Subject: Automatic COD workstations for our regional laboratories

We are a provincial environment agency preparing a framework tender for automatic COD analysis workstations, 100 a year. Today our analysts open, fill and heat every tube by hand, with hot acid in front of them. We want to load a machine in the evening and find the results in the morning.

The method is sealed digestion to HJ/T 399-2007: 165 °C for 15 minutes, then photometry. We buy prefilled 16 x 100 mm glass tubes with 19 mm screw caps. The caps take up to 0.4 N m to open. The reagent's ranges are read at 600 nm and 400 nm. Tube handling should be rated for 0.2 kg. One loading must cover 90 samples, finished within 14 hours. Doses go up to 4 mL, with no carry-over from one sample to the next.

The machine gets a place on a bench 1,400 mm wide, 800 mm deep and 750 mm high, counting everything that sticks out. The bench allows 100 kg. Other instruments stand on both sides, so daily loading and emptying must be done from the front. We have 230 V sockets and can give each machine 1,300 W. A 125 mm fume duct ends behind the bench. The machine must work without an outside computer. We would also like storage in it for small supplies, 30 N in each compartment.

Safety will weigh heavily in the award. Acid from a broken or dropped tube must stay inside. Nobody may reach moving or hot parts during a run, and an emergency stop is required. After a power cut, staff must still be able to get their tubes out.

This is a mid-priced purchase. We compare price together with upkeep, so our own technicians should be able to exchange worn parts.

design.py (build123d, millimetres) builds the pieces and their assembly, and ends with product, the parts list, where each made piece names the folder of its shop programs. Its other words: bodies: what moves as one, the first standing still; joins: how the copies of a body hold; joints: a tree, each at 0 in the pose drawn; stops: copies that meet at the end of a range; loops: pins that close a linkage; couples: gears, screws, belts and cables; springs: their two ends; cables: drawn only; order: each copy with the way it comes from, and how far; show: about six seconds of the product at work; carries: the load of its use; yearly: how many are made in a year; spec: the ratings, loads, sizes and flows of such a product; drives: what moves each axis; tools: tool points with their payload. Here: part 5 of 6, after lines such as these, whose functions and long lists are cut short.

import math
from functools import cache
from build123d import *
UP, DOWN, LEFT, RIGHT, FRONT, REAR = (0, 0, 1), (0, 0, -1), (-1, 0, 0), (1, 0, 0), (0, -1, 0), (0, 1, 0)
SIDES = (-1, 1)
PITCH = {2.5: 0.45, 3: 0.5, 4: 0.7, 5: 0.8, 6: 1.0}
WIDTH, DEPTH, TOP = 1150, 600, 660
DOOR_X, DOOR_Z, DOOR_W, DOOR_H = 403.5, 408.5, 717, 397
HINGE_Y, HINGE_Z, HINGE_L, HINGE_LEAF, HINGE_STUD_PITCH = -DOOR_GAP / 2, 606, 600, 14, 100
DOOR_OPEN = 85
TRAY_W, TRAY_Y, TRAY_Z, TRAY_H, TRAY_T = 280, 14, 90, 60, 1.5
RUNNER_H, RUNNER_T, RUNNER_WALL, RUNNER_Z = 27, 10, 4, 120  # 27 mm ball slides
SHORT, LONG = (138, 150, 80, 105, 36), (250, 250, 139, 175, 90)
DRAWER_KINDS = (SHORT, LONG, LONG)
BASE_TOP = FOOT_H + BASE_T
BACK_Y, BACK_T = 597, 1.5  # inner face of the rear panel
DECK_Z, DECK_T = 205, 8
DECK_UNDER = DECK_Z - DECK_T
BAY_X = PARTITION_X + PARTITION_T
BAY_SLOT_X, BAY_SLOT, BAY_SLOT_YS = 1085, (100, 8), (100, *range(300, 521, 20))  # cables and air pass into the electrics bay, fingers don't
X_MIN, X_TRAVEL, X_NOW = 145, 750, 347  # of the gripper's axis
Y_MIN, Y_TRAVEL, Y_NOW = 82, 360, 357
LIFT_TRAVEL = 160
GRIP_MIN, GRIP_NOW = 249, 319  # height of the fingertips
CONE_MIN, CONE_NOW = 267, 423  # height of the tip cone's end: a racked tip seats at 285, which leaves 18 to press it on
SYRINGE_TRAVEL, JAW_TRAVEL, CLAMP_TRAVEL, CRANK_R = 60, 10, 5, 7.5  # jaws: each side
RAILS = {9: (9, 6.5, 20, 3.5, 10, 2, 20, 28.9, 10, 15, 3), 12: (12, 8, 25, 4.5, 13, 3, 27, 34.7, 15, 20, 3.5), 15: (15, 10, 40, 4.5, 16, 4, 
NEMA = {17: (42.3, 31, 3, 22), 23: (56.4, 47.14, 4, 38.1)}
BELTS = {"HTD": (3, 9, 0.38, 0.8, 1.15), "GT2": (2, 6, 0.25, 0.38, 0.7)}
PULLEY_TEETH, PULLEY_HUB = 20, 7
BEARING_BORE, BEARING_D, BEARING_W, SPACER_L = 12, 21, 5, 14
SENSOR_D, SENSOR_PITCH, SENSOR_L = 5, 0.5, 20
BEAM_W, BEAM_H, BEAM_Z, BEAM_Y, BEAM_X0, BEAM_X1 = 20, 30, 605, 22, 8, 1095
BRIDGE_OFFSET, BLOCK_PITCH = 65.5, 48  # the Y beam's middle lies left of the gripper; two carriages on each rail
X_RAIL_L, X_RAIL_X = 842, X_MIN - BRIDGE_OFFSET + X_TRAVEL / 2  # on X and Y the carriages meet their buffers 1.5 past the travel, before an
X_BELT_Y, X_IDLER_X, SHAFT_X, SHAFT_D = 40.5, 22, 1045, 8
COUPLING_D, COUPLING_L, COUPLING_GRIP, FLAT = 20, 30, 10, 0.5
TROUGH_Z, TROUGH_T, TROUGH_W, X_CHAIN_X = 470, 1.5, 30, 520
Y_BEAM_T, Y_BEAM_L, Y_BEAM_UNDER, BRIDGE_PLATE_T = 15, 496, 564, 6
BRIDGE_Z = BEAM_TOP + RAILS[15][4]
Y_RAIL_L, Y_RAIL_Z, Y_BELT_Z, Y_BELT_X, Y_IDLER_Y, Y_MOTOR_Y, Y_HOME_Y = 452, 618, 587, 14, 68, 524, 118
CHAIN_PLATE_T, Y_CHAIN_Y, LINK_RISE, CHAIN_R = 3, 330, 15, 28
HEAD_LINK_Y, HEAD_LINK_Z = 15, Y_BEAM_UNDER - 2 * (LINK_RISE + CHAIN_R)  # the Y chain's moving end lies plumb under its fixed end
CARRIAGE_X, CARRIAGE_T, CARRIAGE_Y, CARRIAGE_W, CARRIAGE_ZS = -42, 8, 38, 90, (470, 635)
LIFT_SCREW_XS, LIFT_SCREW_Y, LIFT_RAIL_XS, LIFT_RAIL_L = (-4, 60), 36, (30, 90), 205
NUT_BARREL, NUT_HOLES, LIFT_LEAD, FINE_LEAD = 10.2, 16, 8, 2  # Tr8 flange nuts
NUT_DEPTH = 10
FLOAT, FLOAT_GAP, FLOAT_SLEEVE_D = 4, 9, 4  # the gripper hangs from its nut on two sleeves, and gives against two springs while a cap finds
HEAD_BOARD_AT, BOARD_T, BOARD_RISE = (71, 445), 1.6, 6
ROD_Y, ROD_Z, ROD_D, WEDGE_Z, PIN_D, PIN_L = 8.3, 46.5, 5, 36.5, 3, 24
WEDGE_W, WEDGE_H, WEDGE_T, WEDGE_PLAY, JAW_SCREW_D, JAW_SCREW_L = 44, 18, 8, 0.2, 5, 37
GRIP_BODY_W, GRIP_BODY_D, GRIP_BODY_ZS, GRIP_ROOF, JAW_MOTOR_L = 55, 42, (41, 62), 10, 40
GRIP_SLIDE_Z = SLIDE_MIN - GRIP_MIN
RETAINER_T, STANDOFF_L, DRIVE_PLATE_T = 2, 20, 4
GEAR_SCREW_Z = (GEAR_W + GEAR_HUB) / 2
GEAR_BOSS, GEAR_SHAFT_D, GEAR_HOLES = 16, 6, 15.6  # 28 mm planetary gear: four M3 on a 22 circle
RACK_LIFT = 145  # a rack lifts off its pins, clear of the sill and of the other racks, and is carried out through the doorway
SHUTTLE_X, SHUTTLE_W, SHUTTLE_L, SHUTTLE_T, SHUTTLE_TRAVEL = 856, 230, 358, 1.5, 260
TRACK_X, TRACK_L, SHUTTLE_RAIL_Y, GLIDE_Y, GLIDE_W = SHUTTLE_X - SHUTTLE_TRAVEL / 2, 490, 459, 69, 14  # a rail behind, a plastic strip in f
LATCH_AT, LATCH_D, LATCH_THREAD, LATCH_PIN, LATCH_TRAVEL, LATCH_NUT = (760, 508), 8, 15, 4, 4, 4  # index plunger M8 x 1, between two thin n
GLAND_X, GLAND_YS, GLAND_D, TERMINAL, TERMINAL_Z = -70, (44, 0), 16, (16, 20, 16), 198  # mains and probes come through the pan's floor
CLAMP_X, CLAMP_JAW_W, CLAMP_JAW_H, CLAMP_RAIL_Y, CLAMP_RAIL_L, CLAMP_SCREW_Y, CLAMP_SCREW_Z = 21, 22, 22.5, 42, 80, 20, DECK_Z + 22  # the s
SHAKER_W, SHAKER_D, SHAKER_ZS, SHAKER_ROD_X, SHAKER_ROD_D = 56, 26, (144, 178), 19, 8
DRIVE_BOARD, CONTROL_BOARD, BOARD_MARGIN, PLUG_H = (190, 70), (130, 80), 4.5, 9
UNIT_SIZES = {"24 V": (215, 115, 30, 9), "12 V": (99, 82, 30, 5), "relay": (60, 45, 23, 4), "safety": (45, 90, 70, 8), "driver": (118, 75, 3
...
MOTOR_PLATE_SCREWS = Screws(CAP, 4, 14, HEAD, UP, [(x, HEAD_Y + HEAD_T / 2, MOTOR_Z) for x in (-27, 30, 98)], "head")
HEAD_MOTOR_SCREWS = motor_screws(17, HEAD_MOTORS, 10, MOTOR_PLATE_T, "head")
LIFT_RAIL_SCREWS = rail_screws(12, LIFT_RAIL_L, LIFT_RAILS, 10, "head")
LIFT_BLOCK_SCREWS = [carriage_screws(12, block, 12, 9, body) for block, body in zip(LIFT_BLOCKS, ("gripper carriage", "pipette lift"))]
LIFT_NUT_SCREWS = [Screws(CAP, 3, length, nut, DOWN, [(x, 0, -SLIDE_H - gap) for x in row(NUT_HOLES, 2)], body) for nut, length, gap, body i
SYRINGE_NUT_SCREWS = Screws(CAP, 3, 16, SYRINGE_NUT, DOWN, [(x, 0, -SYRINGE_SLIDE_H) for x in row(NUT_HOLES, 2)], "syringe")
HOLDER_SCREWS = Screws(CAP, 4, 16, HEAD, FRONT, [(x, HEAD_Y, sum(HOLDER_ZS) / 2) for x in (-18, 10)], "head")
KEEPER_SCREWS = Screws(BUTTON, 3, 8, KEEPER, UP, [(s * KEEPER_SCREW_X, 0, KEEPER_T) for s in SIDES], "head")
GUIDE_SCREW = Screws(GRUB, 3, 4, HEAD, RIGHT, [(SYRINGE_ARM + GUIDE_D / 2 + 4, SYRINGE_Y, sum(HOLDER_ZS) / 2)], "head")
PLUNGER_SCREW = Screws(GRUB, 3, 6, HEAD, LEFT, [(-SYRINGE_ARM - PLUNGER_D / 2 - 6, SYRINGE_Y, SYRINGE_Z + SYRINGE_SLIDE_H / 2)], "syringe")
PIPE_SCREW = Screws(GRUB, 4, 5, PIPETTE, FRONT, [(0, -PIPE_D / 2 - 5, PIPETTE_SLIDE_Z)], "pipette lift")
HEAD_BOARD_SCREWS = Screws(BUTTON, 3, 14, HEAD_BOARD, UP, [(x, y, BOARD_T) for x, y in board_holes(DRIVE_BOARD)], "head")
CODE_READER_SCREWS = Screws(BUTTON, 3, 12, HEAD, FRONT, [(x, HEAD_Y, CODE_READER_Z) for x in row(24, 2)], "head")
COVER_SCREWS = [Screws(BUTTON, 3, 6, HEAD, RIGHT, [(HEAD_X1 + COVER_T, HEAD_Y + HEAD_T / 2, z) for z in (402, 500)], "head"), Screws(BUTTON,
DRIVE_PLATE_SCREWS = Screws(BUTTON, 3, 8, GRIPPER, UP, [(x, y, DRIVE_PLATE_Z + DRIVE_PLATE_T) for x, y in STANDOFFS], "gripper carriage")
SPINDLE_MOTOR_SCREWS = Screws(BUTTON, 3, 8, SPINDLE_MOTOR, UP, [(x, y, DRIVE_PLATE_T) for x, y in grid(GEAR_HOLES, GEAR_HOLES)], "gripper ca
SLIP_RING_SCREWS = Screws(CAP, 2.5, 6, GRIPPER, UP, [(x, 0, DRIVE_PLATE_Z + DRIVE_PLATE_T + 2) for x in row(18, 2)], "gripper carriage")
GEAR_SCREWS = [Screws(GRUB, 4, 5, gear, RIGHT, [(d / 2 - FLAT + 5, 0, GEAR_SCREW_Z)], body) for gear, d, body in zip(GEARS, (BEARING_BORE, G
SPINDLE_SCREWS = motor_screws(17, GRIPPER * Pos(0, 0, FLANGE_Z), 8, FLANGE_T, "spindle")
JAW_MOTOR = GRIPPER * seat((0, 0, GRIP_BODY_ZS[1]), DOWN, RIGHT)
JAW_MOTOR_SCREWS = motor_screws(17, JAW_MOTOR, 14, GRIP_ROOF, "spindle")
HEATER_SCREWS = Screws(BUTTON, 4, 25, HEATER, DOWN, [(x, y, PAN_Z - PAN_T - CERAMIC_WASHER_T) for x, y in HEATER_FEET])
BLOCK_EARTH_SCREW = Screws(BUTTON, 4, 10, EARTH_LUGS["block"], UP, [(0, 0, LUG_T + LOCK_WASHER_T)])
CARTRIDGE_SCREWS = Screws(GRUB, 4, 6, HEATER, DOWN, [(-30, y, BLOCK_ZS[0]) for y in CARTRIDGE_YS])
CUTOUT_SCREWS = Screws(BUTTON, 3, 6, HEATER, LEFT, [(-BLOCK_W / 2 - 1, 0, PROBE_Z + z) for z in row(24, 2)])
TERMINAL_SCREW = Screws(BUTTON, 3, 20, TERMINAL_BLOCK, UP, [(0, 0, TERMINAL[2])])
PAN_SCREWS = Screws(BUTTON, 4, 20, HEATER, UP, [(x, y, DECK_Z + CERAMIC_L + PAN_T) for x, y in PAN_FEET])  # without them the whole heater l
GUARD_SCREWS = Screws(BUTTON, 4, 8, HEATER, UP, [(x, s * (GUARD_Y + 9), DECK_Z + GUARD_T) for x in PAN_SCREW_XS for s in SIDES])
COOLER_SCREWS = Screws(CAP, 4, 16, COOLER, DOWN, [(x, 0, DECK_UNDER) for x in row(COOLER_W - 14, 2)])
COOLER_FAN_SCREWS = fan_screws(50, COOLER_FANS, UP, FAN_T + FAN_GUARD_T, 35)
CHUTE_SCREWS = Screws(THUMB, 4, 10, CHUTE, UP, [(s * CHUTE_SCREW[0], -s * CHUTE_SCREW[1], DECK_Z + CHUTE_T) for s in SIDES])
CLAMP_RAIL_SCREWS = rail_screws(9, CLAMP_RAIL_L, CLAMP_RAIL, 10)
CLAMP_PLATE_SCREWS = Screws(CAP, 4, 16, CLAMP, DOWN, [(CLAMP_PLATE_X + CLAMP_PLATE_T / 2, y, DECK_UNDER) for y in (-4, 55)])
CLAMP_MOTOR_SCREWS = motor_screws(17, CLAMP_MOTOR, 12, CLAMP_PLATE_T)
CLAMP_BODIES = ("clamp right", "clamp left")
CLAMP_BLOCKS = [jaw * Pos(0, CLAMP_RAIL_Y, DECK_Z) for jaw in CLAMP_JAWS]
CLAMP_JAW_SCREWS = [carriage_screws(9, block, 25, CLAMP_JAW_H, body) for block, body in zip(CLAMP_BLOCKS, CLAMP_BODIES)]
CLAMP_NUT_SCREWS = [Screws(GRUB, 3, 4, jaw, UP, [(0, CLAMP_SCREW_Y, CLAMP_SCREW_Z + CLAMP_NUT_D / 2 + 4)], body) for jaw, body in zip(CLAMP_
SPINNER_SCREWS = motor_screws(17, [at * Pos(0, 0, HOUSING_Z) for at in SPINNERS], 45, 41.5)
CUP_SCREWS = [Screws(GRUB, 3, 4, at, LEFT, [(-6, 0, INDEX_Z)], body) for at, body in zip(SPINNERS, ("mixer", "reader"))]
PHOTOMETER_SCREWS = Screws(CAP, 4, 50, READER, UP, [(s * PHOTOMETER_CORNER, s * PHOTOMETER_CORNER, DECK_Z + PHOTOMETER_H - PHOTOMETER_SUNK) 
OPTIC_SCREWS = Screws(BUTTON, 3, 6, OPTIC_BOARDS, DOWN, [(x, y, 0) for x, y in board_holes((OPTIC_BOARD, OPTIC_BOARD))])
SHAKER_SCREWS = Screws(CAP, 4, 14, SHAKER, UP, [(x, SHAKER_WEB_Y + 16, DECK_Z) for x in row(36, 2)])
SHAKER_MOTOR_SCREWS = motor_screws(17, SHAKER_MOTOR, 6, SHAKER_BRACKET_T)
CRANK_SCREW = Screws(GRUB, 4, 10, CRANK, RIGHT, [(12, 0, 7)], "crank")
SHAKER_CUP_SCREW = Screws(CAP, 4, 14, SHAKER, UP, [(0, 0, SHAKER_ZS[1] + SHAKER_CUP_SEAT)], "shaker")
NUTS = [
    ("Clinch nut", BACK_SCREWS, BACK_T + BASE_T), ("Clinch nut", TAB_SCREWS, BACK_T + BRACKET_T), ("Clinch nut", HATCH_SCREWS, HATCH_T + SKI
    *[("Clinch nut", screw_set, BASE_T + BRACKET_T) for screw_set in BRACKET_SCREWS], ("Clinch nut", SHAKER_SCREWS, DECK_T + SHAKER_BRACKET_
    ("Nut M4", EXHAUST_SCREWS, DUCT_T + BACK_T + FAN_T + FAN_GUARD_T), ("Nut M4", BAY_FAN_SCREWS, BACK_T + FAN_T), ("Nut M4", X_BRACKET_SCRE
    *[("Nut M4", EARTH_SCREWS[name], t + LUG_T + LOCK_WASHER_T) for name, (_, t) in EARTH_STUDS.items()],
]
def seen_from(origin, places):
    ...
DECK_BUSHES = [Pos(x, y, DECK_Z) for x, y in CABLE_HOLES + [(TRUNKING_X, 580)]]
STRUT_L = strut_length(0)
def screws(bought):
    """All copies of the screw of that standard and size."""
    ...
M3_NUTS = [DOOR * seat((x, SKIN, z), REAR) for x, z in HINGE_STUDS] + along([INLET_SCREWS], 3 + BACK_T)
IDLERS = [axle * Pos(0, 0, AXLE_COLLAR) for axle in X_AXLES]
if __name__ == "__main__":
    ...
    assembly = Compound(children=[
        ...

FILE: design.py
        *screws("ISO4762 M3x25"),  # Cap screw M3x25
        *screws("ISO4762 M3x30"),  # Cap screw M3x30
        *screws("ISO4762 M3x35"),  # Cap screw M3x35
        *screws("ISO4762 M3x40"),  # Cap screw M3x40
        *screws("ISO4762 M3x45"),  # Cap screw M3x45
        *screws("ISO4762 M4x10"),  # Cap screw M4x10
        *screws("ISO4762 M4x12"),  # Cap screw M4x12
        *screws("ISO4762 M4x14"),  # Cap screw M4x14
        *screws("ISO4762 M4x16"),  # Cap screw M4x16
        *screws("ISO4762 M4x20"),  # Cap screw M4x20
        *screws("ISO4762 M4x25"),  # Cap screw M4x25
        *screws("ISO4762 M4x50"),  # Cap screw M4x50
        *screws("ISO4762 M5x16"),  # Cap screw M5x16
        *screws("ISO4762 M5x30"),  # Cap screw M5x30
        *screws("ISO4762 M6x20"),  # Cap screw M6x20
        *screws("ISO4762 M6x35"),  # Cap screw M6x35
        *screws("ISO7380 M3x5"),  # Button screw M3x5
        *screws("ISO7380 M3x6"),  # Button screw M3x6
        *screws("ISO7380 M3x8"),  # Button screw M3x8
        *screws("ISO7380 M3x12"),  # Button screw M3x12
        *screws("ISO7380 M3x14"),  # Button screw M3x14
        *screws("ISO7380 M3x20"),  # Button screw M3x20
        *screws("ISO7380 M4x5"),  # Button screw M4x5
        *screws("ISO7380 M4x6"),  # Button screw M4x6
        *screws("ISO7380 M4x8"),  # Button screw M4x8
        *screws("ISO7380 M4x10"),  # Button screw M4x10
        *screws("ISO7380 M4x14"),  # Button screw M4x14
        *screws("ISO7380 M4x16"),  # Button screw M4x16
        *screws("ISO7380 M4x18"),  # Button screw M4x18
        *screws("ISO7380 M4x20"),  # Button screw M4x20
        *screws("ISO7380 M4x25"),  # Button screw M4x25
        *screws("ISO7380 M4x30"),  # Button screw M4x30
        *screws("ISO7380 M4x35"),  # Button screw M4x35
        *screws("ISO7380 M4x40"),  # Button screw M4x40
    ])


def copies(name, *numbers):
    return [f"{name}-{k}" for k in numbers or [1]]


def every(name, count):
    return copies(name, *range(1, count + 1))


def made(material, finish, *names):
    return {name: {"folder": name.lower().replace(" ", "_"), "material": material, "finish": finish} for name in names}


def bought(what, material, finish, grams=None, threads=None, **more):
    return {"bought": what, "material": material, "finish": finish, **({"grams": grams} if grams else {}), **({"threads": threads} if threads else {}), **more}


def thread(male, d, start, end, pitch=None):
    return {"male": male, "d": d, "pitch": pitch or PITCH[d], "from": list(start), "to": list(end)}


def male(d, z0, z1, pitch=None):
    return [thread(True, d, (0, 0, z0), (0, 0, z1), pitch)]


def female(d, z0, z1, points=((0, 0),), pitch=None):
    return [thread(False, d, (x, y, z0), (x, y, z1), pitch) for x, y in points]


def tapped_for(origin, screw_set, start, end, count=None):
    """A bought part's threads, so far down the shanks of its screws."""
    return [thread(False, screw_set.d, (p * Pos(0, 0, -start)).position, (p * Pos(0, 0, -end)).position) for p in seen_from(origin, screw_set.places[:count])]


def rail_set(name, block_name, size, length):
    what, top = f"profile rail and carriage miniature {size}, standard, {length} long", RAILS[size][4]
    return {name: bought(what, "bearing steel", "ground steel", round(length * {9: 0.38, 12: 0.65, 15: 1.06}[size])),
            block_name: bought(what, "bearing steel", "ground steel", {9: 16, 12: 34, 15: 59}[size], female(3, top, top - RAILS[size][10], grid(*RAILS[size][8:10])))}


def stepper(name, shaft, what, size, grams, shaft_threads=None, tapped_back=False):
    holes = grid(NEMA[size][1], NEMA[size][1])
    threads = female(3, 0, -4.5, holes) * (size != 23) + female(3, -JAW_MOTOR_L, 4.5 - JAW_MOTOR_L, holes) * tapped_back
    return {name: bought(what, "laminated steel", "black paint", grams, threads), shaft: bought(what, "stainless steel 304", "stainless steel", None, shaft_threads)}


def screw_stepper(name, what, length, grams):
    return {**stepper(f"{name} motor", f"{name} screw", what, 17, grams, male(8, 3, length, 2)),
            f"{name} nut": bought(what, "brass", "brass", 14, female(8, -NUT_DEPTH, 5, pitch=2) + female(3, 0, 3.5, grid(NUT_HOLES, 0, 2, 1)))}


def pulley(what, grams, bore, hub, z):
    return bought(what, "aluminium 6061", "aluminium", grams, [thread(False, 3, (bore / 2, 0, z), (hub / 2, 0, z))])


def gear(bore, hub, material, finish, grams):
    return bought(f"spur gear with hub, module 1, 30 teeth, 8 wide, bore {bore}", material, finish, grams, [thread(False, 4, (bore / 2, 0, GEAR_SCREW_Z), (hub / 2, 0, GEAR_SCREW_Z))])


def runner_set(name, kind):
    what = f"steel drawer slide 27 x 10, {kind[1]} long, {kind[3]} travel, tapped M4, with end stops and hold-in detent"
    return {piece: bought(what, "zinc steel", "zinc steel", round(grams * kind[1]), [thread(False, 4, (x0, y, RUNNER_Z), (x1, y, RUNNER_Z)) for y in row(kind[4], 3)])
            for piece, grams, x0, x1 in ((name, 0.296, 0, RUNNER_WALL), (f"{name} rail", 0.224, RUNNER_T, 5))}


def belt(what, grams):
    return bought(what, "rubber", "black rubber", grams, flexible=True)


def supply(what, name, grams):
    return bought(what, "aluminium", "aluminium", grams, female(SUPPLY_SCREWS[name].d, 0, 6, UNIT_HOLES[name]))


WHITE, BLACK, SMOKED = "#ececec paint", "#1f1f1f paint", "#2c2c2c plastic"
GAS_SPRING, PIANO_HINGE = "gas spring 6/15, stroke 90, length 245, 40 N, ball sockets", "piano hinge 28 x 1, 600 long, with M3 weld studs"
SPINDLE_DRIVE, CLAMP_DRIVE = "brushless planetary gear motor 28, 24 V 15 W, 27:1, long ball-bearing shaft, with Hall sensors and a driver with a torque limit input", "lead screw stepper motor 17 x 34, Tr8 x 2 left and right, 88 long"
SLIP_RING, SYRINGE_UNIT, REAGENT = "capsule slip ring 12.5, 12 ways, 2 A, with a drive dog on its rotor", "glass syringe 5 mL, 60 stroke, PTFE plunger, steel collar, 4 mm push-in port", "prefilled COD reagent tube 16 x 100 with screw cap"
X_IDLER, Y_IDLER = "toothed idler HTD 3M, 20 teeth, on two ball bearings, bore 4", "toothed idler GT2, 20 teeth, on two ball bearings, bore 4"
GUARD_LOCK = "safety interlock switch with guard locking, 30 x 30 x 120, 24 V 3 W to unlock, auxiliary release by triangular key, 2 NC positive-break contacts and a signal contact"
INDEX_PLUNGER, THRUST_BEARING = "index plunger M8x1, pin 4, travel 4, with rest position", "thrust ball bearing F5-12M, 5 x 12 x 4"

PIECES = {
    **made("steel DC01", WHITE, "Base", "Hood", "Front panel", "Vent panel", "Hood tab", "Strut bracket"),
    **made("mild steel S235", WHITE, "Corner cap"),
    **made("steel DC01", BLACK, "Door frame"),
    **made("steel DC01", "zinc steel", "Runner bracket", "Short runner bracket", "X motor bracket", "Chain trough", "Chain plate", "Chain bracket", "Shaker bracket"),
    **made("aluminium 5052-H32", WHITE, "Rear panel", "Service cover", "Drawer tray", "Short drawer tray", "Partition", "Head cover"),
    **made("aluminium 5052-H32", "aluminium", "Motion supply plate", "Computer supply plate"),
    **made("aluminium 5052-H32", BLACK, "Drawer front", "Wide drawer front", "Console back"),
    **made("acrylic", SMOKED, "Side window", "Door pane"),  # dark smoked sheet
    **made("acrylic", "#d8342e plastic", "Light strip"),
    **made("ABS", BLACK, "Console"),
    **made("ABS", "black plastic", "Console block", "Panel block"),
    **made("aluminium 6061-T6", "anodised aluminium", "Pillar", "Post", "X beam", "Bridge plate", "Belt block", "Y beam", "Y carriage", "Head plate", "Motor plate", "Gripper slide", "Pipette slide", "Bearing spacer",
           "Drive plate", "Gripper body", "Syringe holder", "Digestion block", "Cooling rack", "Clamp plate", "Clamp jaw", "Spinner housing", "Mixer cup", "Inner spacer", "Cross member", "Bearing block"),
    **made("aluminium 6061-T6", "black anodised aluminium", "Photometer body", "Reader cup"),
    **made("aluminium 6061-T6", "dark grey paint", "Deck"),  # coated with PTFE against the acid
    **made("stainless steel 304", "stainless steel", "Float spring", "Syringe keeper", "Tip chute"),
    **made("stainless steel 304", "stainless steel", "Heater pan", "Pan end", "Heater guard", "Bearing retainer", "Cross shaft", "Pipette tube"),
    **made("stainless steel 316", "stainless steel", "Spill tray", "Tray end", "Rack pin", "Spill collar", "Tip cone", "Heater kerb", "Shuttle"),
    **made("stainless steel 303", "stainless steel", "Idler axle", "Spindle", "Crank"),
    **made("stainless steel 420", "stainless steel", "Wedge"),
    **made("phosphor bronze", "bronze", "Wedge nut"),
    **made("brass C360", "brass", "Jaw"),
    **made("acetal (POM)", "white plastic", "Syringe slide", "Shaker slide", "Shaker cup"),
    **made("PP", "white plastic", "Rack floor", "Rack top", "Tip rack floor", "Tip rack top", "Rack side", "Rack grip", "Tip rack grip", "Glide strip"),
    **made("PTFE", "white plastic", "Reader dish"),
    **made("PVC", "grey plastic", "Catch cup"),
    **made("FR4", "green plastic", "Drive board", "Control board", "Emitter board", "Detector board"),
    **{s.piece: {"bought": s.bought, "finish": "stainless steel"} for s in Screws.sets},
    CHUTE_SCREWS.piece: bought("knurled thumb screw DIN 464 M4 x 10", "stainless steel 303", "stainless steel", 8, male(4, 0, -CHUTE_SCREWS.length)),
    **{name: {"bought": what} for name, what in [
        ("Clinch nut", "CLINCH M4"), ("Small clinch nut", "CLINCH M3"), ("Nut M3", "ISO4032 M3"), ("Nut M4", "ISO4032 M4"), ("Nut M6", "ISO4035 M6"), ("Insert", "INSERT M4x8"), ("Dowel", "ISO2338 4x16"), ("Board standoff", "STANDOFF M3x8"),
        ("Clinch stud", "STUD M4x10"), ("Thrust nut", "ISO4035 M5"), ("Door buffer", "FOOT 8x3"), ("Bearing outer ring", "BEARING 6801"), ("Bearing inner ring", "BEARING 6801"), ("Crank roller", "BEARING 623"),
        ("Finger", "ISO2338 4x30"), ("Crank pin", "ISO2338 3x16"), ("Shaker rod", "ISO2338 8x70")]},
    "Cup ring": {"bought": "ORING 16x2", "material": "rubber FKM"},
    "Wedge pin": bought("hardened dowel pin 3 m6 x 24, ISO 8734", "hardened steel", "ground steel"),
    "Jaw rod": bought("hardened dowel pin 5 m6 x 55, ISO 8734", "hardened steel", "ground steel"),
    "Thrust washer": bought(THRUST_BEARING, "bearing steel", "steel", 0.7), "Thrust bearing": bought(THRUST_BEARING, "bearing steel", "steel", 1.2),
    "Hinge leaf": bought(PIANO_HINGE, "mild steel", "black paint", 75, [thread(True, 3, (x, 0, z), (x, 6, z)) for x, z in HINGE_STUDS]),
    "Hinge door leaf": bought(PIANO_HINGE, "mild steel", "black paint", 65),
    "Ball stud": bought(GAS_SPRING, "zinc steel", "zinc steel", 6, male(6, 0, -8)),
    "Gas spring rod": bought(GAS_SPRING, "steel C35", "chrome", 34),
    "Gas spring tube": bought(GAS_SPRING, "mild steel S235", "black paint", 66),
    "Door switch": bought(GUARD_LOCK, "PA6-GF30", "red plastic", 220), "Lock release": bought(GUARD_LOCK, "zinc", "zinc steel", 8),
    "Door key": bought("coded tongue actuator for a hinged guard", "stainless steel 304", "stainless steel", 10),
    "USB socket": bought("panel feed-through socket USB-A, M22", "PA6", "black plastic", 14, male(22, 0, -16, 1.5)),
    "Network socket": bought("panel feed-through socket RJ45, M22", "PA6", "black plastic", 14, male(22, 0, -16, 1.5)),
    "Duct flange": bought("duct flange 125 mm for a 120 mm fan", "PP", "grey plastic", 35),
    "Deck bush": bought("collared cable bush 14, bore 10", "PVC", "black plastic", 1),
    "Stop button": bought("emergency stop button 22 mm, 40 mm head, twist release, 2 NC", "PA6", "red plastic", 56, male(22, 0, -14, 1.5)),
    "Power button": bought("short-body vandal-proof button M22, momentary, 2 A", "stainless steel 304", "stainless steel", 34, male(22, 0, -16, 1.5)),
    "Button nut": bought("panel nut M22 x 1.5", "brass", "nickel", 5, female(22, 0, 3, pitch=1.5)),
    "Weld bush": bought("capacitor-discharge weld bush M4, 8 x 11", "aluminium 5052-H32", "aluminium", 1.3, female(4, 11, 2)),
    **runner_set("Short runner", SHORT), **runner_set("Runner", LONG),

    "Waste bin": bought("polyethylene waste bin 3.3 L, 108 x 178 x 183, with rim and handle", "HDPE", "yellow plastic", 180),
    "Touch panel": bought("open-frame touch panel computer 16 inch, 12 V 25 W, with USB, network and foam gasket", "glass", "#c4c4c4 plastic", 1300),
    "LED bar": bought("LED bar 12 V 2 W, 240 long", "FR4", "white plastic", 6),
    "Foot": bought("rubber foot with stud 25 x 10, M6 x 18, 28 kg", "zinc steel", "black rubber", 14, male(6, 0, 18)),
    "Buffer": bought("stop pin 10 x 14 with M4 stud: hardened steel core 6 on a collar, 2 mm urethane cover, 90 Shore A", "hardened steel with a urethane cover", "black rubber", 5, male(4, 0, -5.5)),
    **rail_set("X rail", "X block", 15, X_RAIL_L), **rail_set("Y rail", "Y block", 15, Y_RAIL_L), **rail_set("Lift rail", "Lift block", 12, LIFT_RAIL_L), **rail_set("Clamp rail", "Clamp block", 9, CLAMP_RAIL_L),
    **rail_set("Shuttle rail", "Shuttle block", 9, TRACK_L),
    "Index plunger": bought(INDEX_PLUNGER, "stainless steel 303", "stainless steel", 6, male(LATCH_D, -1, -LATCH_THREAD, 1)), "Index pin": bought(INDEX_PLUNGER, "stainless steel pin with a PA6 knob", "black plastic", 6),
    "Plunger nut": bought("thin nut M8 x 1, ISO 8675", "stainless steel 304", "stainless steel", 3, female(LATCH_D, 0, LATCH_NUT, pitch=1)),
    "X idler core": bought(X_IDLER, "bearing steel", "steel", 3), "X idler": bought(X_IDLER, "aluminium 6061", "aluminium", 8),
    "Y idler core": bought(Y_IDLER, "bearing steel", "steel", 2), "Y idler": bought(Y_IDLER, "aluminium 6061", "aluminium", 3),
    "Shaft bearing": bought("flanged ball bearing F688-2RS, 8 x 16 x 5", "bearing steel", "steel", 4),
    "X pulley": pulley("timing pulley HTD 3M, 20 teeth, 9 mm belt, bore 8", 10, SHAFT_D, 16, 9.5),
    "Motor pulley": pulley("GT2 pulley with 16 mm hub, 20 teeth, for 6 mm belt, bore 5", 6, 5, 16, 8),
    "Motor gear": gear(GEAR_SHAFT_D, 16, "brass", "brass", 56), "Spindle gear": gear(BEARING_BORE, 22, "steel C45", "blackened steel", 54),
    "Coupling": bought("bellows coupling 20 x 30, bores 8, 2 N m", "stainless steel 304", "stainless steel", 32,
                       [thread(False, 4, (SHAFT_D / 2, 0, z), (COUPLING_D / 2, 0, z)) for z in row(COUPLING_L - COUPLING_GRIP, 2)]),
    "Penny washer": bought("large or penny washer M4, 16 x 1.2, zinc steel", "zinc steel", "zinc steel"),
    "Axle spacer": bought("aluminium spacer 8.2 x 16 x 5", "aluminium", "aluminium"),
    "Float sleeve": bought("brass spacer tube 3.1 x 4 x 35", "brass", "brass", 1.5),
    "Syringe stop": bought("aluminium spacer 6.2 x 10 x 10", "aluminium", "aluminium"),
    "X belt": belt("timing belt HTD 3M, 9 wide, 2106 long", 46),
    "Y belt": belt("timing belt GT2, 6 wide, 952 long", 7),
    "X belt clamp": bought("toothed belt clamp plate HTD 3M", "aluminium 6061", "aluminium", 15, tapped_for(BRIDGE, X_CLAMP_SCREWS, 26.7, 37, 2)),
    "Y belt clamp": bought("toothed belt clamp GT2", "aluminium 6061", "aluminium", 12, tapped_for(HEAD, Y_CLAMP_SCREWS, 8, 13)),
    "Chain link": bought("drag chain 10 x 15, R28, end link", "PA6", "black plastic", 5),
    "Home sensor": bought("optical proximity sensor M5 x 0.5, 5 to 24 V", "stainless steel 304", "stainless steel", 3, male(SENSOR_D, 0, SENSOR_L, SENSOR_PITCH)),
    **stepper("X motor", "X motor shaft", "closed-loop stepper motor NEMA 23 x 56 with two shaft ends, 1.2 N m, 3 A, 1000-line encoder", 23, 770),
    **stepper("Y motor", "Y motor shaft", "closed-loop stepper motor NEMA 17 x 48, 0.55 N m, 1.5 A, 1000-line encoder", 17, 390),
    **screw_stepper("Gripper lift", "lead screw stepper motor 17 x 40, Tr8 x 8, 200 long, with encoder and 24 V power-off brake", 200, 400),
    **screw_stepper("Pipette lift", "lead screw stepper motor 17 x 40, Tr8 x 8, 200 long, with encoder", 200, 270),
    **screw_stepper("Syringe", "lead screw stepper NEMA 17 with socket, 34 deep, Tr8 x 2 x 100, two-hole nut", 100, 195),
    **stepper("Jaw motor", "Jaw screw", "lead screw stepper motor 17 x 34, 0.28 N m, 1.3 A, M5 x 0.8, 37 long, with an encoder in its 6 mm rear cap", 17, 235, male(JAW_SCREW_D, 3, JAW_SCREW_L), True),
    **stepper("Clamp motor", "Clamp screw", CLAMP_DRIVE, 17, 210), "Clamp nut": bought(CLAMP_DRIVE, "brass", "brass", 9),
    **stepper("Spinner motor", "Spinner motor shaft", "stepper motor NEMA 17 x 20, 0.14 N m, 1 A", 17, 135),
    **stepper("Shaker motor", "Shaker motor shaft", "stepper motor NEMA 17 x 40, 0.42 N m, 1.5 A", 17, 270),
    "Spindle motor": bought(SPINDLE_DRIVE, "steel", "black paint", 160, female(3, 0, -5, grid(GEAR_HOLES, GEAR_HOLES))), "Spindle motor shaft": bought(SPINDLE_DRIVE, "steel", "steel"),
    "Slip ring": bought(SLIP_RING, "ABS", "black plastic", 6), "Slip ring rotor": bought(SLIP_RING, "ABS", "black plastic", 3),
    "Lead plug": bought("in-line micro plug and socket, 8 poles, 2 A, 5.8 x 12", "PA6", "black plastic", 1),
    "Standoff": bought("hexagon standoff M3 x 20, male and female", "brass", "nickel", 4, male(3, 0, -8) + female(3, STANDOFF_L, STANDOFF_L - 7)),
    "Finger sleeve": bought("fluororubber tube 4 x 6, 14 long", "rubber FKM", "black rubber"),
    "Syringe guide": bought("hardened and ground shaft 6 h6, 116 long", "hardened shaft steel", "ground steel"),
    "Syringe barrel": bought(SYRINGE_UNIT, "glass", "clear", 16), "Syringe plunger": bought(SYRINGE_UNIT, "stainless steel 304", "stainless steel", 16),
    "Push-in fitting": bought("push-in fitting M5, 4 mm tube", "brass", "nickel", 5, male(5, 0, -4)),
    "Code reader": bought("QR code reader module 5 V 1 W", "ABS", "black plastic", 25, tapped_for(HEAD, CODE_READER_SCREWS, 8, 13)),
    "Orange filter": bought("band-pass filter 600 nm, 10 nm wide, 8 x 3", "glass", "clear"), "Violet filter": bought("band-pass filter 400 nm, 10 nm wide, 8 x 3", "glass", "clear"),
    "Ceramic spacer": bought("steatite spacer 4.5 x 10 x 12", "ceramic", "white ceramic", 2),
    "Ceramic washer": bought("steatite washer 4.3 x 10 x 2", "ceramic", "white ceramic"),
    "Insulating board": bought("mineral insulating board 12 mm, cut to size", "mineral fibre", "beige ceramic", 70),
    "Insulating jacket": bought("moulded mineral fibre jacket 10 mm, sheathed in PTFE-coated glass cloth", "mineral fibre", "beige ceramic", 210),
    "Cartridge heater": bought("cartridge heater 10 x 100, 230 V 200 W", "stainless steel 304", "stainless steel", 40),
    "Temperature probe": bought("Pt100 screw-in probe M6, class A, four wires", "stainless steel 304", "stainless steel", 8, male(6, 0, -16)),
    "Thermal cutout": bought("snap-disc thermal cut-out with manual reset and fixed flange, 180 C, 250 V 10 A", "ceramic", "white ceramic", 8),
    "Terminal block": bought("steatite terminal block 250 V 16 A, 350 C", "ceramic", "white ceramic", 14),
    "Gland": bought("brass cable gland M16 with two-hole silicone insert", "brass", "nickel", 20, male(GLAND_D, 0, -7, 1.5)),
    "Gland nut": bought("brass lock nut M16 x 1.5", "brass", "nickel", 3, female(GLAND_D, 0, 3, pitch=1.5)),
    "Small fan guard": bought("wire finger guard 60 mm", "mild steel", "chrome", 9),
    "Small fan": bought("axial fan 60 x 60 x 25, 24 V 2 W", "PBT-GF30", "black plastic", 55),
    "Exhaust fan": bought("axial fan 120 x 120 x 25, 24 V 4 W", "PBT-GF30", "black plastic", 170),
    "Fan guard": bought("wire finger guard 120 mm", "mild steel", "chrome", 30),
    "Clamp pad": bought("self-adhesive urethane strip 2 mm", "TPU", "orange rubber"),
    "Pipette tip": bought("pipette tip 5 mL", "PP", "white plastic", 2.5), "Spare tip": bought("racked pipette tip 5 mL", "PP", "white plastic", 2.5, prop=True),
    "Reagent tube": bought(REAGENT, "glass", "clear", 18, prop=True), "Reagent cap": bought(REAGENT, "bakelite", "black plastic", 2, prop=True),
    "Sample tube": bought("sample tube 16 x 100", "glass", "clear", 20, prop=True),
    "Motion supply": supply("enclosed power supply 24 V 350 W, 14.6 A, 215 x 115 x 30", "24 V", 760),
    "Computer supply": supply("enclosed power supply 12 V 50 W, 4.2 A, 99 x 82 x 30", "12 V", 230),
    "Heater relay": bought("solid state relay 25 A, 24 to 380 V AC, control 3 to 32 V DC", "aluminium", "white plastic", 100),
    "Safety relay": bought("two-channel safety relay 24 V, 3 contacts of 16 A, with enable input, clips on a 35 mm DIN rail", "PA6", "yellow plastic", 220),
    "DIN rail": bought("top-hat rail TS 35 x 7.5, 100 long", "zinc steel", "zinc steel", 33),
    "Fuse block": bought("covered blade fuse block 32 V, with three fuses of 7.5 A", "PBT-GF30", "black plastic", 60),
    "X driver": bought("closed-loop stepper driver 24 V 4 A, RS-485", "aluminium", "black paint", 250),
    "Board spacer": bought("aluminium spacer 3.2 x 6 x 6", "aluminium", "aluminium"),
    "Mains inlet": bought("IEC appliance inlet C14 with filter, two-pole switch and fuse, 250 V 10 A", "PA6", "black plastic", 70),
    "Earth bar": bought("earth terminal bar, 6 ways", "brass", "brass", 60),
    "Earth lug": bought("bare ring terminal 2.5 mm2, M4", "copper, tinned", "tin", 1.2),
    "Lock washer": bought("spring lock washer M4, DIN 127 B, 4.1 x 7.6 x 0.9", "zinc steel", "zinc steel", 0.2),
    "Grommet": bought("nylon snap-in grommet for a 25 mm hole, bore 22, 2 mm panel", "PA6", "black plastic", 1.5, flexible=True),
    "Trunking": bought("self-adhesive flat cable trunking 22 x 3", "PVC", "white plastic", 20),
}

DRAWER_FRONTS, DRAWER_TRAYS = ["Drawer front-1", "Drawer front-2", "Wide drawer front-1"], ["Short drawer tray-1", *every("Drawer tray", 2)]
RUNNER_BRACKETS, RUNNER_BODIES, RUNNER_RAILS = (every(f"Short {name}", 2) + every(name.capitalize(), 4) for name in ("runner bracket", "runner", "runner rail"))
RACK_FLOORS, RACK_TOPS, RACK_BARS = every("Rack floor", 4) + every("Tip rack floor", 2), every("Rack top", 4) + every("Tip rack top", 2), every("Rack grip", 8) + every("Tip rack grip", 4)
TRAY_PIN_COPIES, SHUTTLE_PIN_COPIES = every("Rack pin", 12)[:len(TRAY_PINS)], every("Rack pin", 12)[len(TRAY_PINS):]


def rack_copies(k):
    """A rack, with what stands in it."""
    count = len(REAGENTS) // 2
    load = {3: every("Sample tube", len(SAMPLES)), 6: every("Spare tip", len(TIPS))}.get(k, [])
    load += [name for piece in ("Reagent tube", "Reagent cap") for name in every(piece, len(REAGENTS))[count * k - count:count * k]]
    return [RACK_FLOORS[k - 1], RACK_TOPS[k - 1], *copies("Rack side", 2 * k - 1, 2 * k), *RACK_BARS[2 * k - 2:2 * k], *load]


BODIES = {
    "frame": [],
    "door": ["Door pane-1", "Door frame-1", "Hinge door leaf-1", "Door key-1", *every("Door buffer", 2), *every("Ball stud", 2), *every("Nut M6", 2)],
    **{f"strut rod {k}": copies("Gas spring rod", k) for k in (1, 2)},
    **{f"strut tube {k}": copies("Gas spring tube", k) for k in (1, 2)},
    **{f"drawer {k}": [DRAWER_FRONTS[k - 1], DRAWER_TRAYS[k - 1], *RUNNER_RAILS[2 * k - 2:2 * k], *copies("Weld bush", *range(4 * k - 3, 4 * k + 1))] for k in (1, 2, 3)},
    "lock release": ["Lock release-1"],
    **{name: rack_copies(k) for name, k in DOORWAY_RACKS.items()},
    "shuttle": ["Shuttle-1", *every("Shuttle block", 2), *SHUTTLE_PIN_COPIES, "Index plunger-1", *every("Plunger nut", 2), *rack_copies(3), *rack_copies(5), *rack_copies(6)],
    "shuttle latch": ["Index pin-1"],
    "x shaft": ["X motor shaft-1", *every("Coupling", 2), *every("Cross shaft", 2), *every("X pulley", 2)],
    "x idler 1": ["X idler-1"], "x idler 2": ["X idler-2"],
    "bridge": [*every("X block", 4), *every("Bridge plate", 2), *every("Belt block", 2), *every("X belt clamp", 2), "Y beam-1", "Chain plate-1", "Y rail-1", "Y motor-1", "Idler axle-3", "Axle spacer-1", "Penny washer-7", "Y idler core-1", "Y belt-1",
               *copies("Buffer", 5, 6), *copies("Chain link", 2, 3), "Home sensor-2"],
    "y rotor": ["Y motor shaft-1", "Motor pulley-1"],
    "y idler": ["Y idler-1"],
    "head": [*every("Y block", 2), "Y belt clamp-1", "Y carriage-1", "Head plate-1", "Motor plate-1", "Head cover-1", "Code reader-1", *every("Lift rail", 2), "Gripper lift motor-1", "Pipette lift motor-1", "Syringe motor-1",
             "Syringe holder-1", "Syringe keeper-1", "Syringe stop-1", "Syringe guide-1", "Syringe barrel-1", "Drive board-2", *every("Board spacer", 6), *copies("Buffer", 7, 8, 9, 10, 11), "Chain bracket-1", "Chain link-4",
             *copies("Home sensor", 3, 4, 5), *copies("Dowel", 9, 10)],
    "gripper lift screw": ["Gripper lift screw-1"], "pipette lift screw": ["Pipette lift screw-1"], "syringe screw": ["Syringe screw-1"],
    "gripper lift": ["Gripper lift nut-1", *every("Float sleeve", 2)],
    "gripper carriage": ["Lift block-1", "Gripper slide-1", *every("Float spring", 2), *every("Bearing outer ring", 2), "Bearing spacer-1", "Bearing retainer-1", *every("Standoff", 3), "Drive plate-1", "Spindle motor-1", "Slip ring-1", "Home sensor-10"],
    "spindle rotor": ["Spindle motor shaft-1", "Motor gear-1"],
    "spindle": ["Spindle-1", *every("Bearing inner ring", 2), "Inner spacer-1", "Spindle gear-1", "Slip ring rotor-1", "Lead plug-1", "Jaw motor-1", "Gripper body-1", "Thrust washer-1", *every("Jaw rod", 2)],
    "jaw screw": ["Jaw screw-1", "Thrust bearing-1", "Thrust nut-1"],
    "wedge": ["Wedge-1", "Wedge nut-1"],
    **{name: [f"Jaw-{k}", f"Wedge pin-{k}", *copies("Finger", 2 * k - 1, 2 * k), *copies("Finger sleeve", 2 * k - 1, 2 * k)] for k, name in enumerate(["right jaw", "left jaw"], 1)},
    "pipette lift": ["Lift block-2", "Pipette lift nut-1", "Pipette slide-1", "Pipette tube-1", "Tip cone-1", "Push-in fitting-1", "Pipette tip-1"],
    "syringe": ["Syringe nut-1", "Syringe slide-1", "Syringe plunger-1"],
    "clamp screw": ["Clamp screw-1"],
    **{name: [f"Clamp block-{k}", f"Clamp jaw-{k}", f"Clamp pad-{k}", f"Clamp nut-{k}"] for k, name in enumerate(CLAMP_BODIES, 1)},
    "crank": ["Shaker motor shaft-1", "Crank-1", "Crank pin-1", "Crank roller-1"],
    "shaker": ["Shaker slide-1", "Shaker cup-1", "Cup ring-3"],
    "mixer": ["Mixer cup-1", "Spinner motor shaft-1", *copies("Bearing inner ring", 3, 4), "Inner spacer-2", "Cup ring-1"],
    "reader": ["Reader cup-1", "Spinner motor shaft-2", *copies("Bearing inner ring", 5, 6), "Inner spacer-3", "Cup ring-2", "Reader dish-1"],
}
for screw_set in Screws.sets:
    if screw_set.body != "frame":
        BODIES[screw_set.body] += screw_set.names


def join(how, pieces, *others):
    """Joins each of the pieces to the other one of its turn; the others are shared out evenly."""
    return [[piece, others[k * len(others) // len(pieces)], how] for k, piece in enumerate(pieces)]


def nuts_on(screw_set):
    piece = next(name for name, other, _ in NUTS if other is screw_set)
    owners = [other for name, other, _ in NUTS if name == piece for _ in other.places]
    return [f"{piece}-{k}" for k, other in enumerate(owners, 1) if other is screw_set]


JOINS = [
    # TIG seams, ground flush; tabs, brackets and the hinge's leaf are spot welded
    *join("weld", ["Front panel-1", *every("Corner cap", 2), *every("Hood tab", 6), *every("Vent panel", 2)], "Hood-1"),
    *join("weld", every("Corner cap", 2) + every("Strut bracket", 2) + copies("Hood tab", 7, 8), "Front panel-1"),
    *join("weld", ["Hinge door leaf-1", "Door key-1"], "Door frame-1"),
    # tight TIG seams
    *join("weld", every("Tray end", 2) + TRAY_PIN_COPIES, "Spill tray-1"), *join("weld", SHUTTLE_PIN_COPIES, "Shuttle-1"), *join("weld", every("Pan end", 2), "Heater pan-1"), ["Heater kerb-2", "Heater kerb-1", "weld"],
    # stud welds
    *join("weld", every("Weld bush", 12), *DRAWER_FRONTS),
    # hot-air welds
    *join("weld", every("Rack side", 12), *RACK_FLOORS), *join("weld", every("Rack side", 12), *RACK_TOPS),
    *join("weld", RACK_BARS, *RACK_TOPS), *[[bar, f"Rack side-{k // 2 * 2 + side}", "weld"] for k, bar in enumerate(RACK_BARS) for side in (1, 2)],
    # the panes lie on 1 mm acrylic foam tape, which takes up their growth in the warmth; it is drawn without thickness
    ["Side window-1", "Hood-1", "glue"], *join("glue", ["Door pane-1", *every("Door buffer", 2)], "Door frame-1"), ["Trunking-1", "Rear panel-1", "glue"],
    # solvent cement and adhesive; the retaining compound also seals the tip cone, and locks the thrust nut once that has taken up the bearing's play
    *join("glue", [*every("Console block", 4), *every("Panel block", 4), "Light strip-1"], "Console-1"), ["LED bar-1", "Light strip-1", "glue"],
    ["Tip cone-1", "Pipette tube-1", "glue"], ["Thrust nut-1", "Jaw screw-1", "glue"], *join("glue", ["Orange filter-1", "Violet filter-1"], "Photometer body-1"),
    *join("glue", every("Clamp pad", 2), *every("Clamp jaw", 2)), *join("glue", every("Finger sleeve", 4), *every("Finger", 4)),
    # bedded in acid-proof sealant
    *join("glue", [*every("Deck bush", len(DECK_BUSHES)), *every("Spill collar", 3), *every("Heater kerb", 2), "Catch cup-1", "Spill tray-1"], "Deck-1"),
    # knurled inserts are melted in, and the sheet flows into the grooves of clinch nuts, studs and standoffs; all are drawn at the size of their holes
    *join("press", every("Insert", 8), *every("Console block", 4), *every("Panel block", 4)),
    *join("press", nuts_on(BACK_SCREWS), "Base-1"), *join("press", nuts_on(TAB_SCREWS), *every("Hood tab", 6)), *join("press", nuts_on(HATCH_SCREWS), "Hood-1"),
    *join("press", sum(map(nuts_on, BRACKET_SCREWS), []), *RUNNER_BRACKETS), *join("press", nuts_on(SHAKER_SCREWS), "Shaker bracket-1"), *join("press", nuts_on(LINK_SCREWS[0]), "Chain trough-1"),
    *join("press", every("Board standoff", len(BAY_STANDOFFS + SUPPLY_STANDOFFS)) + every("Clinch stud", len(UNIT_STUDS)), "Partition-1"),
    *join("snap", every("Grommet", 2), "Partition-1", "Console back-1"), ["Safety relay-1", "DIN rail-1", "snap"],
    # bearings and pins
    *join("press", every("Dowel", 14), *every("Post", 4) * 2, *["Head plate-1"] * 2, *["Deck-1"] * 4),
    *join("press", every("Shaft bearing", 4), *every("X beam", 2), *every("Bearing block", 2)),
    *join("press", every("Bearing inner ring", 6), "Spindle-1", "Mixer cup-1", "Reader cup-1"), ["Reader dish-1", "Reader cup-1", "press"],
    *join("press", every("Jaw rod", 2), "Gripper body-1"), *join("press", every("Wedge pin", 2), *every("Jaw", 2)), *join("press", every("Finger", 4), *every("Jaw", 2)),
    ["Pipette tip-1", "Tip cone-1", "press"],  # a taper fit that the machine makes and strips for each sample
    *join("press", every("Shaker rod", 2), "Deck-1"), ["Crank pin-1", "Crank-1", "press"], ["Crank roller-1", "Crank pin-1", "press"],
    *join("rests", [RACK_FLOORS[2], *RACK_FLOORS[4:]], "Shuttle-1"), ["Waste bin-1", "Deck-1", "rests"],
    *join("rests", every("Reagent tube", len(REAGENTS)), *RACK_FLOORS[:2]), *join("rests", every("Sample tube", len(SAMPLES)), RACK_FLOORS[2]),
    *join("rests", every("Spare tip", len(TIPS)), "Tip rack top-2"),
]


def slide(name, on, moves, place, axis, low, high, **more):
    return {"name": name, "type": "slide", "on": on, "moves": moves, "at": place.position, "axis": axis, "range": [low, high], **more}


def hinge(name, on, moves, place, axis=None, **more):
    return {"name": name, "type": "hinge", "on": on, "moves": moves, "at": place.position, "axis": axis or Plane(place).z_dir, **more}


LOADING = {"x": X_MIN - X_NOW, "door": DOOR_OPEN}  # the arm is parked at the left

JOINTS = [
    slide("x", "frame", "bridge", BRIDGE * Pos(0, BEAM_Y, BRIDGE_Z), RIGHT, X_MIN - X_NOW, X_MIN + X_TRAVEL - X_NOW),
    slide("y", "bridge", "head", HEAD * Pos(CARRIAGE_X, CARRIAGE_Y, Y_RAIL_Z), REAR, Y_MIN - Y_NOW, Y_MIN + Y_TRAVEL - Y_NOW),
    slide("gripper lift", "head", "gripper lift", LIFT_NUTS[0], UP, GRIP_MIN - GRIP_NOW, GRIP_MIN + LIFT_TRAVEL - GRIP_NOW),
    slide("pipette lift", "head", "pipette lift", LIFT_BLOCKS[1], UP, CONE_MIN - CONE_NOW, CONE_MIN + LIFT_TRAVEL - CONE_NOW),
    slide("gripper float", "gripper lift", "gripper carriage", LIFT_BLOCKS[0], UP, 0, FLOAT),
    hinge("cap spindle", "gripper carriage", "spindle", GRIPPER * Pos(0, 0, GRIP_SLIDE_Z)),
    slide("jaws", "spindle", "right jaw", JAWS[0] * Pos(0, 0, ROD_Z), RIGHT, -JAW_TRAVEL / 2, JAW_TRAVEL / 2),
    slide("syringe", "head", "syringe", SYRINGE_NUT, UP, 0, SYRINGE_TRAVEL),
    slide("tube clamp", "frame", "clamp right", CLAMP_BLOCKS[0], LEFT, 0, CLAMP_TRAVEL),
    hinge("shaker crank", "frame", "crank", CRANK),
    hinge("mixer", "frame", "mixer", MIXER * Pos(0, 0, DECK_UNDER)),
    hinge("reader cup", "frame", "reader", READER * Pos(0, 0, DECK_UNDER)),
    hinge("door", "frame", "door", Pos(DOOR_X, HINGE_Y, HINGE_Z), LEFT, range=[0, DOOR_OPEN], holds_by=["Gas spring tube-1", "Gas spring rod-1"]),
    *[slide(f"drawer {k}", "frame", f"drawer {k}", drawer * Pos(0, TRAY_Y, RUNNER_Z), FRONT, 0, DRAWER_KINDS[k - 1][3]) for k, drawer in enumerate(DRAWERS, 1)],
    hinge("lock release", "frame", "lock release", RELEASE * Pos(0, 0, DECK_Z), range=[0, 90]),
    *[slide(name, "frame", name, TUBE_RACKS[k - 1], UP, 0, RACK_LIFT, after=LOADING, lifts_off=True, comes_out=True) for name, k in DOORWAY_RACKS.items()],
    slide("shuttle", "frame", "shuttle", SHUTTLE_BLOCKS[0], LEFT, 0, SHUTTLE_TRAVEL, after={**LOADING, **dict.fromkeys(DOORWAY_RACKS, RACK_LIFT), "shuttle latch": LATCH_TRAVEL}, holds_by=["Index pin-1", "Deck-1"]),
    slide("shuttle latch", "shuttle", "shuttle latch", LATCH, UP, 0, LATCH_TRAVEL),
    *[hinge(f"strut foot {k}", "frame", f"strut rod {k}", strut, LEFT) for k, strut in enumerate(STRUTS, 1)],
    *[slide(f"strut {k}", f"strut rod {k}", f"strut tube {k}", strut, Plane(strut).z_dir, -1, strut_length(DOOR_OPEN) - STRUT_L + 0.01) for k, strut in enumerate(STRUTS, 1)],
    hinge("x shaft", "frame", "x shaft", X_PULLEYS[0], REAR),
    *[hinge(f"x idler {k}", "frame", f"x idler {k}", idler, REAR) for k, idler in enumerate(IDLERS, 1)],
    hinge("y rotor", "bridge", "y rotor", Y_MOTOR, LEFT), hinge("y idler", "bridge", "y idler", Y_AXLE, LEFT),
    *[hinge(f"{name} screw", "head", f"{name} screw", motor) for name, motor in zip(("gripper lift", "pipette lift", "syringe"), HEAD_MOTORS)],
    hinge("spindle rotor", "gripper carriage", "spindle rotor", SPINDLE_MOTOR, UP),
    slide("wedge", "spindle", "wedge", GRIPPER * Pos(0, 0, WEDGE_Z), UP, -JAW_TRAVEL / 2, JAW_TRAVEL / 2),
    slide("left jaw", "spindle", "left jaw", JAWS[1] * Pos(0, 0, ROD_Z), LEFT, -JAW_TRAVEL / 2, JAW_TRAVEL / 2),
    hinge("jaw screw", "spindle", "jaw screw", JAW_MOTOR),
    hinge("clamp screw", "frame", "clamp screw", CLAMP_MOTOR),
    slide("clamp left", "frame", "clamp left", CLAMP_BLOCKS[1], RIGHT, 0, CLAMP_TRAVEL),
    slide("shaker", "frame", "shaker", SHAKER * Pos(0, 0, SHAKER_ZS[1]), UP, 0, 2 * CRANK_R),
]


def belted(follows, drive, wheel, driver, belt_copy, **more):
    return {"follows": follows, "drive": drive, "between": [wheel, driver], "belt": belt_copy, **more}


COUPLES = [
    # on X and Y the second "wheel" is the clamp that the belt's straight run pulls along
    belted("x shaft", "x", "X pulley-1", "X belt clamp-1", "X belt-1", ratio=360 / (PULLEY_TEETH * BELTS["HTD"][0])),
    *[belted(f"x idler {k}", "x shaft", f"X idler-{k}", f"X pulley-{k}", f"X belt-{k}") for k in (1, 2)],
    belted("y rotor", "y", "Motor pulley-1", "Y belt clamp-1", "Y belt-1", ratio=360 / (PULLEY_TEETH * BELTS["GT2"][0])),
    belted("y idler", "y rotor", "Y idler-1", "Motor pulley-1", "Y belt-1"),
    {"follows": "spindle rotor", "drive": "cap spindle", "ratio": -1, "between": ["Motor gear-1", "Spindle gear-1"]},
    *[{"follows": f"{name.lower()} screw", "drive": name.lower(), "ratio": 360 / lead, "between": [f"{name} screw-1", f"{name} nut-1"], "unit": True}
      for name, lead in (("Gripper lift", LIFT_LEAD), ("Pipette lift", LIFT_LEAD), ("Syringe", FINE_LEAD))],
    {"follows": "jaw screw", "drive": "wedge", "ratio": 360 / PITCH[JAW_SCREW_D], "between": ["Jaw screw-1", "Wedge nut-1"]},
    {"follows": "clamp screw", "drive": "tube clamp", "ratio": 360 / FINE_LEAD, "between": ["Clamp screw-1", "Clamp nut-1"], "unit": True},
    {"follows": "clamp left", "drive": "clamp screw", "ratio": FINE_LEAD / 360, "between": ["Clamp nut-2", "Clamp screw-1"], "unit": True},
]

LOOPS = [
    *[{"between": ["wedge", name], "type": "slot", "at": (jaw * Pos(0, 0, WEDGE_Z)).position, "axis": REAR, "along": [s, 0, 1]} for name, jaw, s in zip(("right jaw", "left jaw"), JAWS, SIDES)],
    {"between": ["shaker", "crank"], "type": "slot", "at": (CRANK * Pos(-CRANK_R, 0, 18.5)).position, "axis": REAR, "along": RIGHT},
    *[{"between": [f"strut tube {k}", "door"], "at": (strut * Pos(0, 0, STRUT_L)).position, "axis": RIGHT} for k, strut in enumerate(STRUTS, 1)],
]


def drive(joint, case, rotor, rated, peak, speed, **more):
    return {"joint": joint, "by": [case, rotor], "rated": rated, "peak": peak, "speed": speed, **more}


DRIVES = [
    drive("x", "X motor-1", "X motor shaft-1", 70, 120, 400),
    drive("y", "Y motor-1", "Y motor shaft-1", 26, 55, 300),
    drive("gripper lift", "Gripper lift motor-1", "Gripper lift screw-1", 60, 90, 120, brake=True),
    drive("pipette lift", "Pipette lift motor-1", "Pipette lift screw-1", 60, 90, 120),
    drive("cap spindle", "Spindle motor-1", "Spindle motor shaft-1", 0.5, 0.8, 720),
    # at each jaw's pin: 0.2 N m running gives 140 N through screw and wedge at a friction of 0.15; the guides leave 90 of the 130 at the fingers, which hold 1.3 N m on a cap
    # the screw's 352 N (514 at the peak) go into the thrust bearing; the pins press the greased slots with 805 MPa (974), and steel of 50 HRC bears 2300
    drive("jaws", "Jaw motor-1", "Jaw screw-1", 130, 190, 15),
    drive("syringe", "Syringe motor-1", "Syringe screw-1", 80, 150, 15),
    drive("tube clamp", "Clamp motor-1", "Clamp screw-1", 100, 130, 10),
    # 16 Hz: 7.7 g, which throws the liquid up the tube, at twice the rate of its slosh; the motor has 0.2 N m left at that speed
    drive("shaker crank", "Shaker motor-1", "Shaker motor shaft-1", 0.2, 0.42, 5760),
    drive("mixer", "Spinner motor-1", "Spinner motor shaft-1", 0.1, 0.14, 3600),
    drive("reader cup", "Spinner motor-2", "Spinner motor shaft-2", 0.1, 0.14, 180),
]


def laid(body, d, *corners):
    """Points and directions along straight runs, with bends of a little over three diameters."""
    corners = [Vector(corner) for corner in corners]
    ways = [(b - a).normalized() for a, b in zip(corners, corners[1:])]
    points = [[body, corners[0], ways[0]]]
    for corner, before, after in zip(corners[1:], ways, ways[1:]):
        setback = 3.2 * d * math.tan(math.radians(before.get_angle(after)) / 2)
        points += [[body, corner - before * setback, before], [body, corner + after * setback, after]]
    return points + [[body, corners[-1], ways[-1]]]


def cable(d, *corners, finish="black rubber"):
    return moving_cable(d, ("frame", *corners), finish=finish)


def moving_cable(d, *runs, finish="black rubber"):
    """Each run is a body and the corners on it; between two runs the cable hangs in a loop."""
    return {"d": d, "finish": finish, "through": [point for body, *corners in runs for point in laid(body, d, *corners)]}


def on(place, *points):
    return [(place * Pos(point)).position for point in points]


def head_cable(d, *corners):
    return moving_cable(d, ("head", *on(HEAD, *corners)))


def plug(board, sockets, name, out):
    """A plug on a board, and the point so far above the board where its cable turns."""
    return on(board, (*sockets[name], BOARD_T + PLUG_H), (*sockets[name], out))


def terminal(place, name, number, out):
    """A unit's terminal, and the point so far from the partition where its cable turns."""
    length, _, height, _ = UNIT_SIZES[name]
    top = (place * Pos(length / 2 - 8, terminal_ys(name)[number - 1], height - 9)).position
    return [top, Vector(BAY_X + out, top.Y, top.Z)]


def control(name, out):
    return plug(CONTROLLER, CONTROL_SOCKETS, name, out - BOARD_RISE)


def bay(name, out):
    return plug(BAY_BOARD, DRIVE_SOCKETS, name, out - BOARD_RISE)


def head(name, out):
    return plug(HEAD.inverse() * HEAD_BOARD, DRIVE_SOCKETS, name, out)


def link(d, start, end, **more):
    """A cable between two plugs or terminals in the electrics bay."""
    return cable(d, *start, *end[::-1], **more)


def to_deck(d, start, lane, *end, **more):
    """Back through the bay, down the nearest slot to the base, along it to y = lane, and up to a station."""
    (x, _, z), floor, slot = start[-1], BASE_TOP + d / 2 + 0.5, min(BAY_SLOT_YS, key=lambda y: abs(y - lane))
    return cable(d, *start, (x, slot, z), (x, slot, floor), (tuple(end[0])[0], lane, floor), *end, **more)


def to_heater(d, start, lane, x, y, *end, **more):
    """Along the base, and up through a gland at the heater's x and y."""
    return to_deck(d, start, lane, *on(HEATER, (x, y, BASE_TOP + d / 2 + 0.5), *end), **more)


def to_front(x, lane, *end):
    """From the bay's front slot, under the deck along y = lane, and up through a bush."""
    return (x, BAY_SLOT_YS[0], 240), (x, BAY_SLOT_YS[0], 184), (x, lane, 184), (tuple(end[0])[0], lane, 184), *end


def chain(d, *links):
    # a drag chain with the cables in it is drawn as one thick cable between its end links
    (fixed, a), (moving, b) = links
    return moving_cable(d, (fixed, *on(a, (6, 0, LINK_RISE), (-30, 0, LINK_RISE))), (moving, *on(b, (-30, 0, LINK_RISE), (6, 0, LINK_RISE))), finish="black plastic")


def to_lug(name, *start):
    return cable(3, *start, *on(EARTH_LUGS[name], (32, 0, 2.1), (14, 0, 2.1)), finish=EARTH)


def earth_bar(number, out):
    return terminal(EARTH_BAR, "earth", number, out)


MAINS, EARTH, PLUS, HOT = "brown rubber", "#7fb428 rubber", "red rubber", "white PTFE"
CHAIN_Y, CHAIN_Z, LINK_Z = DEPTH - BEAM_Y, TROUGH_Z + LINK_RISE, Y_BEAM_UNDER - LINK_RISE
BRIDGE_LANE = 558  # the bridge's cables cross here, behind the head at the end of its travel
CHAIN_END = (-BRIDGE_OFFSET, HEAD_LINK_Y + 6, HEAD_LINK_Z + LINK_RISE)
TERMINAL_FRONT, TERMINAL_REAR = (GLAND_YS[0] + y for y in row(TERMINAL[1], 2))
FACE = CONSOLE * CONSOLE_FACE
INLET_Y = BACK_Y + BACK_T - 45

# Electrics
# 230 V 10 A: inlet with filter, switch and fuse -> both supplies; inlet -> safety relay -> heater relay -> PTFE cable -> gland -> steatite terminals -> 180 C cut-out, reset by hand -> four 200 W cartridges.
# Earth: inlet -> its own stud on the rear panel -> earth bar on the partition -> studs on base, hood, service cover, deck and digestion block.
# 24 V 14.6 A: motion supply -> control board (2 A fuse; fans, door lock and sensors, always on) and, through the safety relay and a 7.5 A fuse each, X driver, bay drive board and head drive board.
# 12 V 4.2 A: computer supply -> touch panel computer, which feeds the power button, the LED bar and the USB and network sockets.
# Stop button and door switch: two NC contacts each, in series on the safety relay's two channels. Either cuts all drives and the heater without the processors; computer and exhaust run on, and the gripper lift's brake falls in.
# The control board enables the safety relay, and lets go of it on overheating, a broken probe or its watchdog. It unlocks the door when the arm is parked or its drives are cut, and no tube is hot.
# Without power, or after a fault of the board, the key release unlocks it; that opens the lock's contacts too, so nothing starts until it is turned back.
# Each cable holds all the cores of its load, and is tied to adhesive mounts every 150 mm; neither cores nor ties are drawn
# X driver (4 A): X motor and its encoder, one cable.
# Bay drive board (five 1.5 A drivers): 1 clamp, 2 shaker, 3 mixer, 4 reader, 5 Y motor with encoder (X chain); the four stations' home sensors.
# Head drive board (same board, with the address and termination links set): 1 jaw motor with encoder (slip ring and lead plug), 3 syringe, 4 gripper lift with encoder and brake, 5 pipette lift with encoder;
#   cap spindle with torque limit and index sensor (it shares a 2 A fuse with the brake), code reader, three home sensors and Y home (Y chain). Feed and bus come through both chains.
# Control board: RS-485 to computer, X driver and both drive boards; heater relay, two four-wire Pt100, emitter and detector boards, door signal and lock, enable, X home, two cooler fans, exhaust fan, bay fan.
CABLES = [
    cable(6, (1074, INLET_Y, 252), (1074, 519.5, 252), terminal(SUPPLY_24, "24 V", 1, 0)[0], finish=MAINS),
    link(6, terminal(SUPPLY_24, "24 V", 2, 53), terminal(SUPPLY_12, "12 V", 1, 53), finish=MAINS),
    cable(4, (1086, INLET_Y, 272), (1086, 530, 272), (1120, 500, 330), *terminal(SAFETY, "safety", 1, 110)[::-1], finish=MAINS),
    link(4, terminal(SAFETY, "safety", 2, 78), terminal(RELAY, "relay", 1, 78), finish=MAINS),
    to_lug("rear panel", (1080, INLET_Y, 276), (1080, 540, 276), (1080, 540, 298)),
    to_lug("rear panel", *earth_bar(1, 42), (1052, 580, 298)),
    to_lug("base", *earth_bar(2, 46), (1056, 520, 386), (1056, 520, 30)),
    to_lug("hood", *earth_bar(3, 52), (1062, 500, 395), (1062, 500, 160)),
    to_lug("cover", *earth_bar(4, 70), (1110, 545, 350)),
    to_lug("deck", *earth_bar(5, 36), (1046, 536, 380)),
